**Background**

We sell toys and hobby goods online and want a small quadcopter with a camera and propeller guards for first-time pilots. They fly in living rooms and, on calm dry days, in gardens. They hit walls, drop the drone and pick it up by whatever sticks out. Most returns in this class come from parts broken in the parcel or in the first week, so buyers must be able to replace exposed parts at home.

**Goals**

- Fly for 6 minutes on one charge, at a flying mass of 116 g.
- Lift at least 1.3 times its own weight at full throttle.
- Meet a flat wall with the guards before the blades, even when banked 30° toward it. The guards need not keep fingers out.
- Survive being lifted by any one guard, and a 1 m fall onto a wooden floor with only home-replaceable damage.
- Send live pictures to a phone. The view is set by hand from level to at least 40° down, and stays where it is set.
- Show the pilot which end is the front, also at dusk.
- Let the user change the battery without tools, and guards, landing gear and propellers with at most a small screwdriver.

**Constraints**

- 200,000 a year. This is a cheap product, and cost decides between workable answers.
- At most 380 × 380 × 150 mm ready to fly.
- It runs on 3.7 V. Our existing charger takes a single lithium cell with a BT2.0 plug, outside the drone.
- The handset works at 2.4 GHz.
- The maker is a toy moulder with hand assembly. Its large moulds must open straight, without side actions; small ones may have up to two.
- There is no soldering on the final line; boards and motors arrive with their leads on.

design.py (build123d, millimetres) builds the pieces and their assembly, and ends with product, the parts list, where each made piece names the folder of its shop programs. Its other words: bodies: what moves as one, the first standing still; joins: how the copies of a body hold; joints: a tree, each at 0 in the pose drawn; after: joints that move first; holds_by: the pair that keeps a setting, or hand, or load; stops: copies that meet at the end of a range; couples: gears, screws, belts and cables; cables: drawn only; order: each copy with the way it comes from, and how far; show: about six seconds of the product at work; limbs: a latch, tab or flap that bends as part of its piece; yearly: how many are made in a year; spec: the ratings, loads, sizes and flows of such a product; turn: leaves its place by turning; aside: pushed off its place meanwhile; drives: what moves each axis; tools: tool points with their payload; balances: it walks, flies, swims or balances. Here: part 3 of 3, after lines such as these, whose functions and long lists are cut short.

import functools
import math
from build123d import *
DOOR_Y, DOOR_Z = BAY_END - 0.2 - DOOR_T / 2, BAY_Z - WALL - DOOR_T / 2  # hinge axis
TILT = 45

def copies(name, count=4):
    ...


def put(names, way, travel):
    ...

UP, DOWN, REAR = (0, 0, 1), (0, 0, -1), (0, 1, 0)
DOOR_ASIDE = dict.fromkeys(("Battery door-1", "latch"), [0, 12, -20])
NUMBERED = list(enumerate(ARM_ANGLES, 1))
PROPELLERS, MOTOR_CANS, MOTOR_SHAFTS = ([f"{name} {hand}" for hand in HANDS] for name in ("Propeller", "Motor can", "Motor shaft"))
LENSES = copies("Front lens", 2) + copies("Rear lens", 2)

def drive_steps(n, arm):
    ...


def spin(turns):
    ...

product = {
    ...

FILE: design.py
    "order": [
        {"put": ["Lower shell-1"]},
        put(["Switch body-1", "Switch lever-1"], UP, 40),
        put("Belly socket-1", UP, 40),
        {"put": ["Battery door-1"], "turn": {"at": [0, DOOR_Y, DOOR_Z], "axis": [1, 0, 0], "angle": 14}, "path": [[0, 0, 12], [0, -4, 0], [0, 0, 30]]},
        {"group": "board", "steps": [{"put": ["Main board-1"]}, put([*copies("Motor socket"), *copies("Small socket"), "Switch socket-1", "Camera socket-1"], UP, 8)]},
        # The leads of the battery's socket come on the board, and are laid into the slot of the pocket's roof
        {"group": "deck", "steps": [{"put": ["Battery deck-1"]}, put("@board", UP, 15)]},
        put("@deck", UP, 40),
        put(copies("Board screw"), UP, 30),
        *[step for n, arm in NUMBERED for step in (drive_steps(n, arm), put(f"@{arm} drive", UP, 30))],
        put(copies("Carrier screw"), UP, 30),
        put(copies("Lamp board"), DOWN, 20),
        put(copies("Lamp screw"), DOWN, 20),
        put([*copies("Motor plug"), *copies("Small plug"), "Switch plug-1", "Camera plug-1"], UP, 20),
        put("Upper shell-1", UP, 40),
        put(copies("Shell screw", 8) + copies("Waist screw", 2), DOWN, 40),
        put(LENSES, DOWN, 20),
        put(copies("Skid", 2), DOWN, 20),
        put(copies("Guard"), UP, 35),
        put(PROPELLERS, UP, 15),
        put(copies("Propeller screw"), UP, 15),
        put(copies("Propeller cap"), UP, 10),
        {"group": "camera", "steps": [
            {"put": ["Ball left-1"]},
            {"group": "eye", "steps": [{"put": ["Bezel-1"]}, put("Camera module-1", (0, 1, 0), 20)]},
            put("@eye", (-1, 0, 0), 20),
            put("Video board-1", (-1, 0, 0), 20),
            {"group": "right half", "steps": [{"put": ["Ball right-1"]}, put("Friction ring-1", (1, 0, 0), 10)]},
            put("@right half", (-1, 0, 0), 25),
            put("Ball screw-1", (-1, 0, 0), 30),
            put("Camera bracket-1", UP, 30),  # the lead, which leaves the ball by its slot, is first passed up through the bracket's floor
            put("Pivot spacer-1", (-1, 0, 0), 30),
            put("Pivot screw-1", (-1, 0, 0), 30)]},
        put("@camera", (0, -1, 0), 70),
        put("Camera plug-2", DOWN, 12),
        # The cell slides in through the doorway, as at every change, and the mated plugs follow; the open door is moved aside
        {"group": "cell", "steps": [{"put": ["Battery-1"]}, put("Battery pad-1", (0, -1, 0), 10)]},
        {**put("@cell", REAR, 65), "aside": DOOR_ASIDE},
        {"group": "battery plugs", "steps": [{"put": ["Battery socket-1"]}, put("Battery plug-1", (1, 0, 0), 10)]},
        {**put("@battery plugs", REAR, 20), "aside": DOOR_ASIDE},
    ],
    "show": [
        {"light": True, "seconds": 0.5},
        {"move": spin(2), "seconds": 1.5},
        {"move": {**spin(8), "camera tilt": TILT}, "seconds": 2, "steady": True},
        {"move": {**spin(14), "camera tilt": 0}, "seconds": 2, "steady": True},
    ],
    "spec": {"grams": 116, "volts": 3.7, "run_hours": 0.1},
}
